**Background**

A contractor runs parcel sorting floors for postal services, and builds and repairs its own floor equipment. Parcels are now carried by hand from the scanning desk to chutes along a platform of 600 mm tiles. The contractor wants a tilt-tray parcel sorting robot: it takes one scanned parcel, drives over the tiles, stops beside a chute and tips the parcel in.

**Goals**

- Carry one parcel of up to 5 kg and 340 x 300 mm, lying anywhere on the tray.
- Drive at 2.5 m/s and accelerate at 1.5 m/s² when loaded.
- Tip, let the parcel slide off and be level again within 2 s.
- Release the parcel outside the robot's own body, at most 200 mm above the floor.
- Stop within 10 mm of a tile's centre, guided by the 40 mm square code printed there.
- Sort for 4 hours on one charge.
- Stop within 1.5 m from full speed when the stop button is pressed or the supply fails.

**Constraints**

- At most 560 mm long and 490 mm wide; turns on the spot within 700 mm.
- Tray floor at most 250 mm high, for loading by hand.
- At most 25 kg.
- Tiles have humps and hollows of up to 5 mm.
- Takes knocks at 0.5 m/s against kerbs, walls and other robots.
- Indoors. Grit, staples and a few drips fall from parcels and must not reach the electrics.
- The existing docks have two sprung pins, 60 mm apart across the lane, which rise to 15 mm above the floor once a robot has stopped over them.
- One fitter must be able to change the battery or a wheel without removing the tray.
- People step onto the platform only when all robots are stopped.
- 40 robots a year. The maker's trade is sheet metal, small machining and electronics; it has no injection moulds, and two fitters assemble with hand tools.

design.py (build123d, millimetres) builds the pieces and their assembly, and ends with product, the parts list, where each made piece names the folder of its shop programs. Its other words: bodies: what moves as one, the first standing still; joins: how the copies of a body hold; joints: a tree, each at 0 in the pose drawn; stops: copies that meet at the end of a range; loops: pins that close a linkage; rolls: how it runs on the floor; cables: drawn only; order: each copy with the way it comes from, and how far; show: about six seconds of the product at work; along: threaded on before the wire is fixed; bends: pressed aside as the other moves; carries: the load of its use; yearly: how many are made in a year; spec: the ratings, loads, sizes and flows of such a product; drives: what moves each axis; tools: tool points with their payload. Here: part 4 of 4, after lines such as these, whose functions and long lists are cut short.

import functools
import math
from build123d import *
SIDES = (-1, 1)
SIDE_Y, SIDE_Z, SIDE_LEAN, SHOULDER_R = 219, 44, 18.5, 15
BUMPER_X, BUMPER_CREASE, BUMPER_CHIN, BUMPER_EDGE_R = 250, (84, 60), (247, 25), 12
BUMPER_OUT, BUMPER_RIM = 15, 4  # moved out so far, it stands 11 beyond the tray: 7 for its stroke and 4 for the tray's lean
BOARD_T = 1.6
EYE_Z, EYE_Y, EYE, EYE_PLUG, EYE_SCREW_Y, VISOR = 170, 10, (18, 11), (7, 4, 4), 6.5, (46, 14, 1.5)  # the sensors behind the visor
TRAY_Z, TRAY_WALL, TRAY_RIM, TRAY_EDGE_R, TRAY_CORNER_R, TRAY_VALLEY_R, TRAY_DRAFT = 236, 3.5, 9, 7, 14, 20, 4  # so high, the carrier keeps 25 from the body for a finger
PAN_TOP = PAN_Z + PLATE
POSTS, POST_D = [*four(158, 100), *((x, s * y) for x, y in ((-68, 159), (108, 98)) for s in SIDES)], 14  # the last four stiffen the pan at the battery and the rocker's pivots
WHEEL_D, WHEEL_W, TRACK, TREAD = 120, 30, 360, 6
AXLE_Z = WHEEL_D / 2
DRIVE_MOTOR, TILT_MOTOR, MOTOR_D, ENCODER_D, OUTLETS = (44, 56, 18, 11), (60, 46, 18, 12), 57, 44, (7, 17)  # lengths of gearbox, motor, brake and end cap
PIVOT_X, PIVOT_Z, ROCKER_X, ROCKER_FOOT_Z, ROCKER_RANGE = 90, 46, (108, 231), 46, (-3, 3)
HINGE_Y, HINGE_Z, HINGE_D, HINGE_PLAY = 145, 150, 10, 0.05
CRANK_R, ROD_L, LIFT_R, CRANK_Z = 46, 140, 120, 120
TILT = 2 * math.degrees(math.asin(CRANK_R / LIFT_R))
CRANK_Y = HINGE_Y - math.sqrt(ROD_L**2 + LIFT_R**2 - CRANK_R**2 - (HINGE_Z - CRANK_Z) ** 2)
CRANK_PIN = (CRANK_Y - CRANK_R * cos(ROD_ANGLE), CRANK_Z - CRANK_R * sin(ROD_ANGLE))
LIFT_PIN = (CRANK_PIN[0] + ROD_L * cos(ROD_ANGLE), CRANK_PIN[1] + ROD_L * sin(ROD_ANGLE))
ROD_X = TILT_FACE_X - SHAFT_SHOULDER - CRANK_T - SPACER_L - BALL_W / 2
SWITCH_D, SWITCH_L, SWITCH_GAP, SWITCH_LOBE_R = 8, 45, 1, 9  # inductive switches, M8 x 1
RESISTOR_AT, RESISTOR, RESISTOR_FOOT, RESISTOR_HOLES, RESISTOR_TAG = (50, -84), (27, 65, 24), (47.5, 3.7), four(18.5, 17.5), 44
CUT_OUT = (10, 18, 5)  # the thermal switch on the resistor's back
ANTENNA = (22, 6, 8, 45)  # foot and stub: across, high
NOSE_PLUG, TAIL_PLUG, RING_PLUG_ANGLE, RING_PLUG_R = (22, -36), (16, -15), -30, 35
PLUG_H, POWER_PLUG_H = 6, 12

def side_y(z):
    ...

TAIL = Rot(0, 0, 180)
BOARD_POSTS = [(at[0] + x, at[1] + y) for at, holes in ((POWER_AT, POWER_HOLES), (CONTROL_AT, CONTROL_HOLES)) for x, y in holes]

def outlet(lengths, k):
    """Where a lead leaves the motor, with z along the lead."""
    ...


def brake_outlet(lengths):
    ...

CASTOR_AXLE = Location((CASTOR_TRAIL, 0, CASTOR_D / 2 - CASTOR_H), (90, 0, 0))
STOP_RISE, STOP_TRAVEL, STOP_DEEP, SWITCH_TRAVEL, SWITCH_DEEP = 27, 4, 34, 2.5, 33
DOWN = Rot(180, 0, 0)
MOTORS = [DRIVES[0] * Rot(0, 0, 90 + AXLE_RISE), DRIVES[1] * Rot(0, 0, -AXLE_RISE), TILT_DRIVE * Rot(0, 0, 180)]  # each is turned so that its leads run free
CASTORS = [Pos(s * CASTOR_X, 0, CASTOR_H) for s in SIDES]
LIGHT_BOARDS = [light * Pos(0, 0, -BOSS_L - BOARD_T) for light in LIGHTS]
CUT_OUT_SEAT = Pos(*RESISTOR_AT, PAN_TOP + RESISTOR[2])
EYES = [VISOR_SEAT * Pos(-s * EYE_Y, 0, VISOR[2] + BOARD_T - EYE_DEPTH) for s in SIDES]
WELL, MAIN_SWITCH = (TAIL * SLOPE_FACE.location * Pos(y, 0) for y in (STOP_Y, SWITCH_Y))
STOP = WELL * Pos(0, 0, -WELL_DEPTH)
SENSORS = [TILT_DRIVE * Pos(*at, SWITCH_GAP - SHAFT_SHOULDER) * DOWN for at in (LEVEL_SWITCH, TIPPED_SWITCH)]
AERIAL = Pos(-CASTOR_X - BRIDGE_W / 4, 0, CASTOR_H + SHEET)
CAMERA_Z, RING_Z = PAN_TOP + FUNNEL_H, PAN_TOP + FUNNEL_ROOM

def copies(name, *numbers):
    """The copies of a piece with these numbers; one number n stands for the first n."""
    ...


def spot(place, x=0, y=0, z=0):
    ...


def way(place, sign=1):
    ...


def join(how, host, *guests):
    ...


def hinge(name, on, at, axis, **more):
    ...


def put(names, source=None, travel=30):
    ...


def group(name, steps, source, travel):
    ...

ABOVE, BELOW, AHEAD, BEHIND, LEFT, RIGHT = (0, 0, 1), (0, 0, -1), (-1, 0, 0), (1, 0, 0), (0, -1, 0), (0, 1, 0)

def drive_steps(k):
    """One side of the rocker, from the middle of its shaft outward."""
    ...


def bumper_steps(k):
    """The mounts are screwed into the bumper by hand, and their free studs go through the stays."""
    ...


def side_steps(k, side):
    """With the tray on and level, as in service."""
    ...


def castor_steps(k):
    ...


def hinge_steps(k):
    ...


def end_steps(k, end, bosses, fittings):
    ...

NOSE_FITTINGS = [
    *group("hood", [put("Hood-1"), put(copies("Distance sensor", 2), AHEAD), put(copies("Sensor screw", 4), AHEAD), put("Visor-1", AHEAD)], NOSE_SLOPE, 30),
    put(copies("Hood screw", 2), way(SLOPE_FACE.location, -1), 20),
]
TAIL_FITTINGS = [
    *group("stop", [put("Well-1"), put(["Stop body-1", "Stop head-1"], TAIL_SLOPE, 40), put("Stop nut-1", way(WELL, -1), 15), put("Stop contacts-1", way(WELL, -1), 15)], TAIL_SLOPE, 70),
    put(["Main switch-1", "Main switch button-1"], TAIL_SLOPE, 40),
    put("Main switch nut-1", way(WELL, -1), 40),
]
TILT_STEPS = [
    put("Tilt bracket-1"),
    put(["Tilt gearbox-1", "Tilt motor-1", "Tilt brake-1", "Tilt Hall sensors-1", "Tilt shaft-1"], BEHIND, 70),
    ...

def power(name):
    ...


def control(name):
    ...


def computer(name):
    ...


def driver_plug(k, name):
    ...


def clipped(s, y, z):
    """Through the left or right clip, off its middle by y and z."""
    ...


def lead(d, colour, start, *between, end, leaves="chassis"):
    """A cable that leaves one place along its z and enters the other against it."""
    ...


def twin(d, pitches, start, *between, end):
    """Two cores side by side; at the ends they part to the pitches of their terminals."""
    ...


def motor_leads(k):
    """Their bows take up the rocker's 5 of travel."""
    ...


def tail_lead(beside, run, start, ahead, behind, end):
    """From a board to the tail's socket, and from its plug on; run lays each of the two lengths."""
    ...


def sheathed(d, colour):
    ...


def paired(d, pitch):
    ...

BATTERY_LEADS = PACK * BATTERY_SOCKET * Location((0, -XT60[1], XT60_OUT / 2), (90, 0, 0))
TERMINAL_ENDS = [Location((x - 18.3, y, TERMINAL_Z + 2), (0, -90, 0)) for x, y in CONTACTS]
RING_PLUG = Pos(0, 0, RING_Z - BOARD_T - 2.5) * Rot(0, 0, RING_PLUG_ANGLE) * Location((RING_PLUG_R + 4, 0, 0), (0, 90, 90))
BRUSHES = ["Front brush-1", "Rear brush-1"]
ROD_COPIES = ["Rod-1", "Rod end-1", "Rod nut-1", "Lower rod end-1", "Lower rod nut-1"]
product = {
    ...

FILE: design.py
    # Wheel, gearbox, set and limit screws, crank pin and clevis pin are also held by medium threadlocker, which is not listed as a join
    "joins": [
        *join("press", "Pan-1", *copies("Skin nut", 12), *copies("Pan nut", 10), *copies("Bridge nut", 4), *copies("Stay nut", 4), *copies("Resistor nut", 4)),
        *join("press", "Bridge-1", *copies("Castor nut", 4)),
        *join("press", "Rocker-1", *copies("Castor nut", 5, 8), *copies("Lever nut", 4)),
        *join("press", "Rocker shaft-1", *copies("Rocker key", 4)),
        *join("clamp", "Rocker shaft-1", *copies("Motor bracket", 2)),
        *join("press", "Battery-1", "Battery plug-1"),
        *join("clamp", "Cable clip-3", "Tail socket-1"),
        *join("press", "Shelf-1", *copies("Board standoff", len(BOARD_POSTS)), *copies("Computer standoff", 4), *copies("Cradle nut", 4)),
        *join("press", "Deck-1", *copies("Saddle standoff", 4)),
        *join("press", "Carrier-1", *copies("Base nut", 4), *copies("Tray nut", 4)),
        *join("press", "Tilt shaft-1", "Key-3"),
        *join("clamp", "Tilt shaft-1", "Crank-1"),
        *(row for k in (1, 2) for row in (
            *join("press", f"Drive shaft-{k}", f"Key-{k}"),
            *join("overmould", f"Hub-{k}", f"Tread-{k}"),
            *join("press", f"Pivot block-{k}", f"Pivot bush-{k}"),
            *join("press", f"Hinge block-{k}", f"Hinge bush-{k}"),
            *join("snap", "Hinge shaft-1", f"Circlip-{k}"),
            *join("press", f"Bumper-{k}", *copies("Bumper insert", 4 * k - 3, 4 * k)),  # knurled inserts, melted in
        )),
        *join("glue", "Pan-1", "Pane-1"),
        *join("glue", "Shelf-1", *copies("Battery pad", 2)),
        *join("glue", "Nose cover-1", "Nose lens-1", *copies("Boss", 2)),
        *join("glue", "Tail cover-1", "Tail lens-1", *copies("Boss", 3, 5)),
        *join("glue", "Cover tape-1", "Nose cover-1", "Nose shell-1"),
        *join("glue", "Cover tape-2", "Tail cover-1", "Tail shell-1"),
        *join("glue", "Bridge-1", "Antenna-1"),
        *join("glue", "Computer-1", "Computer heat sink-1"),
        *join("glue", "Tail shell-1", "Well-1"),
        *join("glue", "Hood-1", "Visor-1"),
        *join("glue", "Saddle-1", "Collar-1", *BRUSHES),
        *join("glue", "Left cover-1", *copies("Tongue", 2), *copies("Ear tape", 2)),
        *join("glue", "Right cover-1", *copies("Tongue", 3, 4), *copies("Ear tape", 3, 4)),
        *join("glue", "Sill-1", *copies("Ear tape", 2)),
        *join("glue", "Sill-2", *copies("Ear tape", 3, 4)),
        *join("snap", "Saddle-1", *copies("Tongue", 4)),
    ],
    "joints": [
        hinge("rocker", "chassis", (PIVOT_X, 0, PIVOT_Z), (0, -1, 0), range=list(ROCKER_RANGE)),
        *(hinge(f"{side} wheel", "rocker", (0, s * TRACK / 2, AXLE_Z), (0, -1, 0)) for s, side in zip(SIDES, ("left", "right"))),
        hinge("crank", "chassis", (ROD_X, CRANK_Y, CRANK_Z), AHEAD),
        hinge("rod", "crank", (ROD_X, *CRANK_PIN), AHEAD),  # a ball joint, as is the loop's, that works about this axis
        hinge("tray", "chassis", (0, HINGE_Y, HINGE_Z), AHEAD, range=[0, TILT]),
        hinge("front swivel", "chassis", spot(CASTORS[0]), ABOVE),
        hinge("front castor", "front swivel", spot(CASTORS[0] * CASTOR_AXLE), (0, -1, 0)),
        hinge("rear swivel", "rocker", spot(CASTORS[1]), ABOVE),
        hinge("rear castor", "rear swivel", spot(CASTORS[1] * CASTOR_AXLE), (0, -1, 0)),
        {"name": "stop", "type": "slide", "on": "chassis", "moves": "stop", "at": spot(STOP, z=STOP_RISE), "axis": way(STOP, -1), "range": [0, STOP_TRAVEL]},  # it latches down, and a pull or a twist releases it
        {"name": "main switch", "type": "slide", "on": "chassis", "moves": "main switch", "at": spot(MAIN_SWITCH), "axis": way(MAIN_SWITCH, -1), "range": [0, SWITCH_TRAVEL]},
    ],
    "loops": [{"between": ["rod", "tray"], "at": [ROD_X, *LIFT_PIN], "axis": list(AHEAD)}],
    "stops": [
        {"joint": "tray", "at": 0, "between": ["Carrier-1", "Buffer-1"]},
        {"joint": "rocker", "at": ROCKER_RANGE[0], "between": ["Rocker-1", "Limit post-1"]},
        {"joint": "rocker", "at": ROCKER_RANGE[1], "between": ["Rocker-1", "Limit sleeve-1"]},
    ],
    "bends": [[brush, copy] for brush in BRUSHES for copy in ROD_COPIES],
    "drives": [
        {"joint": "left wheel", "by": ["Drive gearbox-1", "Drive shaft-1"], "rated": 2, "peak": 5, "speed": 2400, "brake": True},
        {"joint": "right wheel", "by": ["Drive gearbox-2", "Drive shaft-2"], "rated": 2, "peak": 5, "speed": 2400, "brake": True},
        {"joint": "crank", "by": ["Tilt gearbox-1", "Tilt shaft-1"], "rated": 7.5, "peak": 15, "speed": 360, "brake": True},
    ],
    "rolls": {"along": list(AHEAD), "wheels": [["left wheel", "Tread-1"], ["right wheel", "Tread-2"], ["front castor", "Castor wheel-1"], ["rear castor", "Castor wheel-2"]]},
    "tools": [{"on": "Tray-1", "at": [0, 0, TRAY_Z], "payload_kg": 5}],
    "carries": [{"on": ["Tray-1"], "newtons": 50}],
    # Rails, all made on the power board from the battery's 25.6 V, behind a 25 A fuse and a shunt that counts the charge:
    #   motor rail, 25.6 V, 12 A and 24 A for a moment: through two relays in series to the three drivers. Each coil hangs on its own contact of the stop button
    #     and its own output of the controller, which fills the rail through a third relay and reads it back. Above 31.4 V a chopper loads it with the braking resistor,
    #     whose thermal switch lies in the feed of both coils; the controller reads the chopper too, and opens the relays if it sticks
    #   12 V, 2 A, behind the main switch: relay coils, the three brakes, control board, inductive switches, the three lights.
    #     The brakes' feed runs through a second pole of both motor relays, so that either contact of the stop button cuts it
    #   5 V, 2 A, behind the main switch: computer and camera. The control board makes 3.3 V for itself and the distance sensors
    #   charge rail, 29.2 V, 10 A: from the two contacts through an ideal diode and a 15 A fuse, whether the robot is on or not
    # The tray comes down by its weight, so the tilt driver's torque limit for the closing half turn is 2 N m: with the tray's own weight that is under 140 N at the rim
    # down to a gap of 32, and a following error sends the crank back up.
    # Each motor has a three-phase lead (0.75 mm2) and a lead for Hall sensors and encoder to its own driver; the drivers' supply cores have 2.5 mm2, the battery's 4, the contacts' 1.5.
    # The control board commands the drivers over one CAN chain, reads both inductive switches and both distance sensors, and switches lights, relays and brakes.
    # The shells' leads are plugged with the shell 150 out, at the control board's front edge and at the tail's socket; the battery's plug follows the pack out of the hatch.
    "cables": [
        *(lead(4.4, colour, BATTERY_LEADS * Pos(s * 3.6, 0), (3 * s - 88, 134, 90), (3 * s - 96, 166, 91), (3 * s - 105, 186, 112), (3 * s - 111, 164, 131), (3 * s - 116, 128, 134), (3 * s - 126, 100 - 2 * s, 139), end=power("battery") * Pos(0, s * 3.6))
          for s, colour in zip(SIDES, ("black", "red"))),
        *twin(3.4, (5, 5), power("left"), (-2, 62, 146, 0.8, 0, 0.6), (16, 40, 153), (-2, -70, 156), (14, -112, 158), clipped(-1, 0, -4.4), (92, -138, 128), end=driver_plug(0, "supply") * Rot(0, 0, -90)),
        *twin(3.4, (5, 5), power("right"), (6, 108, 153), clipped(1, 0, -4.4), (92, 138, 128), end=driver_plug(1, "supply") * Rot(0, 0, -90)),
        *twin(3.4, (5, 5), power("tilt"), (4, 72, 140), (30, 67, 124), (48, 64, 88), end=driver_plug(2, "supply") * Rot(0, 0, -90)),
        *(lead(2.4, colour, power("resistor") * Pos(0, 4 + 2 * s), (-4 + 1.3 * s, 36, 152), (-12 + 1.3 * s, 0, 160), (-14 + 1.3 * s, -74, 162), (12, -116 + 1.3 * s, 162), clipped(-1, -1.3 * s, -1.2), *down_to_tag,
               end=Pos(RESISTOR_AT[0], RESISTOR_AT[1] + s * (RESISTOR_TAG - 1), PAN_TOP + RESISTOR[2] / 2 + 1.5))
          for s, colour, down_to_tag in ((-1, "black", [(80, -122, 142), (76, -128, 100), (56, -128, 62)]), (1, "red", [(80, -112, 140), (76, -100, 84), (66, -76, 56), (54, -52, 50)]))),
        *twin(1.4, (4, 4), power("resistor") * Pos(0, -4) * Rot(0, 0, -90), (-12, 34, 150), (-18, 0, 157), (-19, -76, 158), (10, -121, 160), clipped(-1, 4.6, -1), (78, -119, 152), (76, -114, 128), (68, -102, 92), (54, -88, 66), end=CUT_OUT_SEAT * Pos(0, 0, CUT_OUT[2])),
        *motor_leads(0),
        *motor_leads(1),
        lead(5, "orange", MOTORS[2] * outlet(TILT_MOTOR, 0), (132, 30, 150), (92, 60, 124), (60, 74, 92), end=driver_plug(2, "motor")),
        lead(4, "grey", MOTORS[2] * outlet(TILT_MOTOR, 1), (144, 36, 148), (98, 72, 120), (60, 86, 88), end=driver_plug(2, "feedback")),
        lead(2, "blue", power("tilt brake"), (-42, -4, 138), (-24, -50, 150), (6, -106, 152), clipped(-1, -5.4, -1.2), (76, -108, 161), (112, -116, 154), (134, -94, 138), (164, -74, 106), (186, -66, 94), end=MOTORS[2] * brake_outlet(TILT_MOTOR)),
        lead(3.5, "violet", control("bus"), (-62, -116, 152), (0, -124, 165), clipped(-1, 4, 2.4), (116, -134, 136), end=driver_plug(0, "bus in")),
        lead(3.5, "violet", driver_plug(0, "bus out"), (152, -118, 76), (126, -86, 76), (98, -66, 72), (92, 0, 74), (88, 52, 76), (66, 92, 74), end=driver_plug(2, "bus in")),
        lead(3.5, "violet", driver_plug(2, "bus out"), (66, 112, 70), (100, 116, 70), (146, 122, 74), end=driver_plug(1, "bus in")),
        *(lead(3, colour, power("charge") * Pos(0, s * 2.5), (-112, 44 + 2 * s, 142), (-30, 34 + 2 * s, 139), (14, 28 + 3 * s, 138), (20, 6 + 5 * s, 104), (24, 11 * s, 70), (32, 13 * s, 48), (52, 24 * s, 33), end=end)
          for s, colour, end in zip(SIDES, ("black", "red"), TERMINAL_ENDS)),
        *tail_lead(-3.4, sheathed(3, "yellow"), power("stop"), [(-28, 36, 162), (-4, 102, 166)], [(170, -60, 162), (174, -120, 140), (176, -134, 98), (177, -106, 82), (180, -89, 102)], STOP * Pos(0, 0, 6 - STOP_DEEP)),
        *tail_lead(0, paired(1.3, 2), control("tail") * Rot(0, 0, 90), [(-60, -6, 156), (-34, 70, 166), (0, 112, 166)], [(175, -18, 163), (192, -26, 156), (204, -6, 148), (206, 2, 116), (206, 22, 92), (190, 44, 94), (178, 34, 116), (194, 17, 128)], LIGHT_BOARDS[1] * Pos(*TAIL_PLUG, -PLUG_H) * TAIL),
        *tail_lead(3.4, sheathed(2.5, "brown"), power("switch"), [(-116, 36, 154), (-44, 90, 166), (0, 118, 166)], [(180, -18, 163), (200, -26, 158), (212, -6, 148), (214, 4, 112), (216, 28, 96), (210, 62, 96), (192, 66, 106), (188, 48, 120)], MAIN_SWITCH * Pos(-2, 0, -SWITCH_DEEP)),
        lead(4, "grey", power("control"), (-105, 0, 133), end=control("supply")),
        lead(3.5, "red", power("computer"), (-104, 2, 148), (-60, -40, 148), (-56, -72, 144), end=computer("supply")),
        lead(2.5, "grey", control("computer"), (-62, -48, 136), end=computer("control")),
        lead(1, "white", Pos(10, 0, CAMERA_Z + BOARD_T + 4), (6, -14, 118), (-4, -38, 138), end=computer("camera")),
        lead(1.4, "black", computer("antenna"), (-62, -106, 132), (-130, -104, 130), (-152, -64, 106), (-166, -8, 80), end=AERIAL * Location((ANTENNA[0] / 2, 0, ANTENNA[1] / 2), (0, 90, 0))),
        lead(2.5, "grey", control("left eye"), (-152, -82, 136), (-172, -86, 112), (-186, -122, 92), (-204, -116, 122), (-184, -54, 148), (-186, -16, 160), (-204, -EYE_Y, 166.5), end=EYES[0] * Pos(0, 0, -BOARD_T - EYE_PLUG[2]) * DOWN),
        lead(2.5, "grey", control("right eye"), (-148, -8, 138), (-164, 30, 120), (-180, 84, 104), (-198, 78, 132), (-186, 22, 158), (-204, EYE_Y, 166.5), end=EYES[1] * Pos(0, 0, -BOARD_T - EYE_PLUG[2]) * DOWN),
        *twin(1.3, (2, 2), control("nose") * Rot(0, 0, 90), (-152, -40, 132), (-172, -66, 90), (-184, -112, 62), (-208, -106, 74), (-196, -62, 100), (-202, -28, 107), end=LIGHT_BOARDS[0] * Pos(*NOSE_PLUG, -PLUG_H) * DOWN * TAIL),
        *twin(1, (2, 1.25), control("ring"), (-60, -12, 140), (6, -8, 136), (16, -6, 104), (22, -5, 72), (30, -6, 48), (48, -12, 38), (52, -24, 28), end=RING_PLUG),
        lead(3, "black", control("level"), (-56, -106, 158), (0, -120, 167), clipped(-1, 0.4, 3.4), (96, -114, 162), (128, -94, 126), (130, -70, 92), end=SENSORS[0] * Pos(0, 0, -SWITCH_L) * DOWN),
        lead(3, "black", control("tipped"), (-52, -96, 158), (0, -114, 168), clipped(-1, -3.2, 2.6), (96, -111, 168), (121, -105, 167), (128, -66, 163), (132, -18, 160), end=SENSORS[1] * Pos(0, 0, -SWITCH_L) * DOWN),
    ],
    "order": [
        put("Pan-1"),
        put(copies("Skin nut", 12), ABOVE),
        put(copies("Pan nut", 10) + copies("Bridge nut", 4) + copies("Stay nut", 4) + copies("Resistor nut", 4), BELOW),
        put("Pane-1", ABOVE),
        *group("camera", [put("Funnel-1"), put("Ring board-1", BELOW), put(copies("Ring screw", 2), BELOW), put("Camera-1", ABOVE), put(copies("Camera screw", 4), ABOVE)], ABOVE, 40),
        put(copies("Funnel screw", 4), BELOW),
        *group("charge", [put("Charge block-1"), put(copies("Contact", 2), BELOW), *(put(copies(name, 2), ABOVE) for name in ("Contact washer", "Ring terminal", "Terminal washer", "Contact screw"))], ABOVE, 40),
        put(copies("Charge block screw", 2), ABOVE),
        put(copies("Castor cup", 2), ABOVE, 60),
        put(copies("Cup screw", 4), BELOW),
        *group("bridge", [put("Bridge-1"), put(copies("Castor nut", 4), ABOVE), put("Antenna-1", ABOVE)], ABOVE, 80),
        put(copies("Packer", 2), ABOVE),
        put(copies("Bumper stay", 4), ABOVE, 70),
        put(copies("Bridge screw", 4) + copies("Stay screw", 4), ABOVE, 70),
        *bumper_steps(1),
        *bumper_steps(2),
        put(copies("Limit post", 2), ABOVE),
        put(copies("Limit post screw", 2), BELOW),
        put(["Braking resistor-1", "Thermal cut-out-1"], ABOVE),
        put(copies("Resistor screw", 4), ABOVE),
        put(copies("Gap pad", 3), ABOVE),
        *(put([f"Driver-{k}", f"Driver plugs-{k}"], ABOVE) for k in (1, 2, 3)),
        put(copies("Driver screw", 6), ABOVE, 50),
        *group("rocker", [
            put("Rocker shaft-1"),
            *drive_steps(1),
            *drive_steps(2),
            *group("castor mount", [put("Rocker-1"), put(copies("Castor nut", 5, 8), ABOVE), put(copies("Lever nut", 2), RIGHT), put(copies("Lever nut", 3, 4), LEFT)], ABOVE, 40),
            put(copies("Lever screw", 2), LEFT),
            put(copies("Lever screw", 3, 4), RIGHT),
        ], ABOVE, 130),
        put(copies("Pivot block screw", 4), BELOW),
        put(copies("Limit sleeve", 2), ABOVE, 40),
        put(copies("Limit screw", 2), ABOVE, 50),
        *castor_steps(1),
        *castor_steps(2),
        *group("shelf", [
            put("Shelf-1"),
            put(copies("Board standoff", len(BOARD_POSTS)) + copies("Computer standoff", 4), BELOW),
            put(copies("Cradle nut", 4), ABOVE, 90),
            put(copies("Battery pad", 2), BELOW, 90),
            put(["Power board-1", "Control board-1"], ABOVE),
            put(["Computer-1", "Computer heat sink-1"], ABOVE),
            put(copies("Board screw", len(BOARD_POSTS)) + copies("Computer screw", 4), ABOVE),
        ], ABOVE, 110),
        put(copies("Shelf screw", 2), ABOVE, 110),
        put(copies("Post", len(POSTS)), ABOVE, 110),

        put(copies("Post screw", len(POSTS)), BELOW),
        *group("deck", [
            put("Deck-1"),
            put(copies("Saddle standoff", 4), BELOW),
            *group("tilt drive", TILT_STEPS, BELOW, 40),
            put(copies("Tilt bracket screw", 4), ABOVE),
            *hinge_steps(1),
            *hinge_steps(2),
            put(copies("Arm", 2), ABOVE, 50),
            put("Hinge shaft-1", BEHIND, 350),
            put(copies("Set screw", 2), BELOW),
            put("Circlip-1", AHEAD),
            put("Circlip-2", BEHIND),
            put(["Front gutter-1", "Rear gutter-1"], BELOW, 50),
            put(copies("Gutter screw", 4), ABOVE),
            put(copies("Buffer post", 2), ABOVE),
            put(copies("Buffer screw", 2), BELOW),
            *(put([f"Buffer-{k}", f"Buffer stud-{k}"], ABOVE) for k in (1, 2)),
            put(copies("Clip screw", 3), ABOVE),
            put(copies("Cable clip", 2), BELOW),
            *group("tail socket", [put("Cable clip-3"), put("Tail socket-1", LEFT)], BELOW, 30),
            put(copies("Clip nut", 3), BELOW),
        ], ABOVE, 170),
        put(copies("Deck screw", len(POSTS)), ABOVE),
        put("Tail plug-1", LEFT, 15),
        *end_steps(1, "Nose", (1, 2), NOSE_FITTINGS),
        *end_steps(2, "Tail", (3, 5), TAIL_FITTINGS),
        *group("saddle", [put("Saddle-1"), put("Collar-1", ABOVE), *(put(brush, BELOW) for brush in BRUSHES)], ABOVE, 40),
        put(copies("Saddle screw", 4), ABOVE),
        put("Clevis-1", ABOVE),
        put("Clevis pin-1", AHEAD, 50),
        *group("carrier", [put("Carrier-1"), put(copies("Base nut", 4) + copies("Tray nut", 4), BELOW)], ABOVE, 30),
        put(copies("Arm screw", 4) + copies("Clevis screw", 4), ABOVE),
        put("Tray base-1", ABOVE),
        put(copies("Base screw", 4), ABOVE),
        put("Tray-1", ABOVE),
        put(copies("Tray screw", 4), ABOVE),
        *side_steps(1, "Left"),
        *side_steps(2, "Right"),
        *group("battery", [put("Battery-1"), put("Battery plug-1", RIGHT)], BELOW, 100),
        put("Cradle-1", BELOW, 50),
        put(copies("Cradle screw", 4), BELOW),
    ],
    "show": [
        {"light": True, "seconds": 0.5},
        {"move": {"roll": 600}, "seconds": 1.5},
        {"move": {"crank": 180}, "seconds": 1},
        {"move": {"crank": 180}, "seconds": 0.5},
        {"move": {"crank": 360}, "seconds": 1},
        {"move": {"roll": 1200}, "seconds": 1.5},
    ],
    "spec": {
        "size": [2 * (BUMPER_X + BUMPER_OUT), 2 * side_y(SIDE_Z), None],
        "grams": 18000,
        "volts": 25.6,
        "watts": 260,  # all three motors at their rating
        "run_hours": 4,  # sorting takes about 63 W on average, of the battery's 256 Wh
        "work": [{"drive": "crank", "by": "motor", "out": "tray", "travel": 45, "newtons": 12000, "rated": 7500}],
    },
}
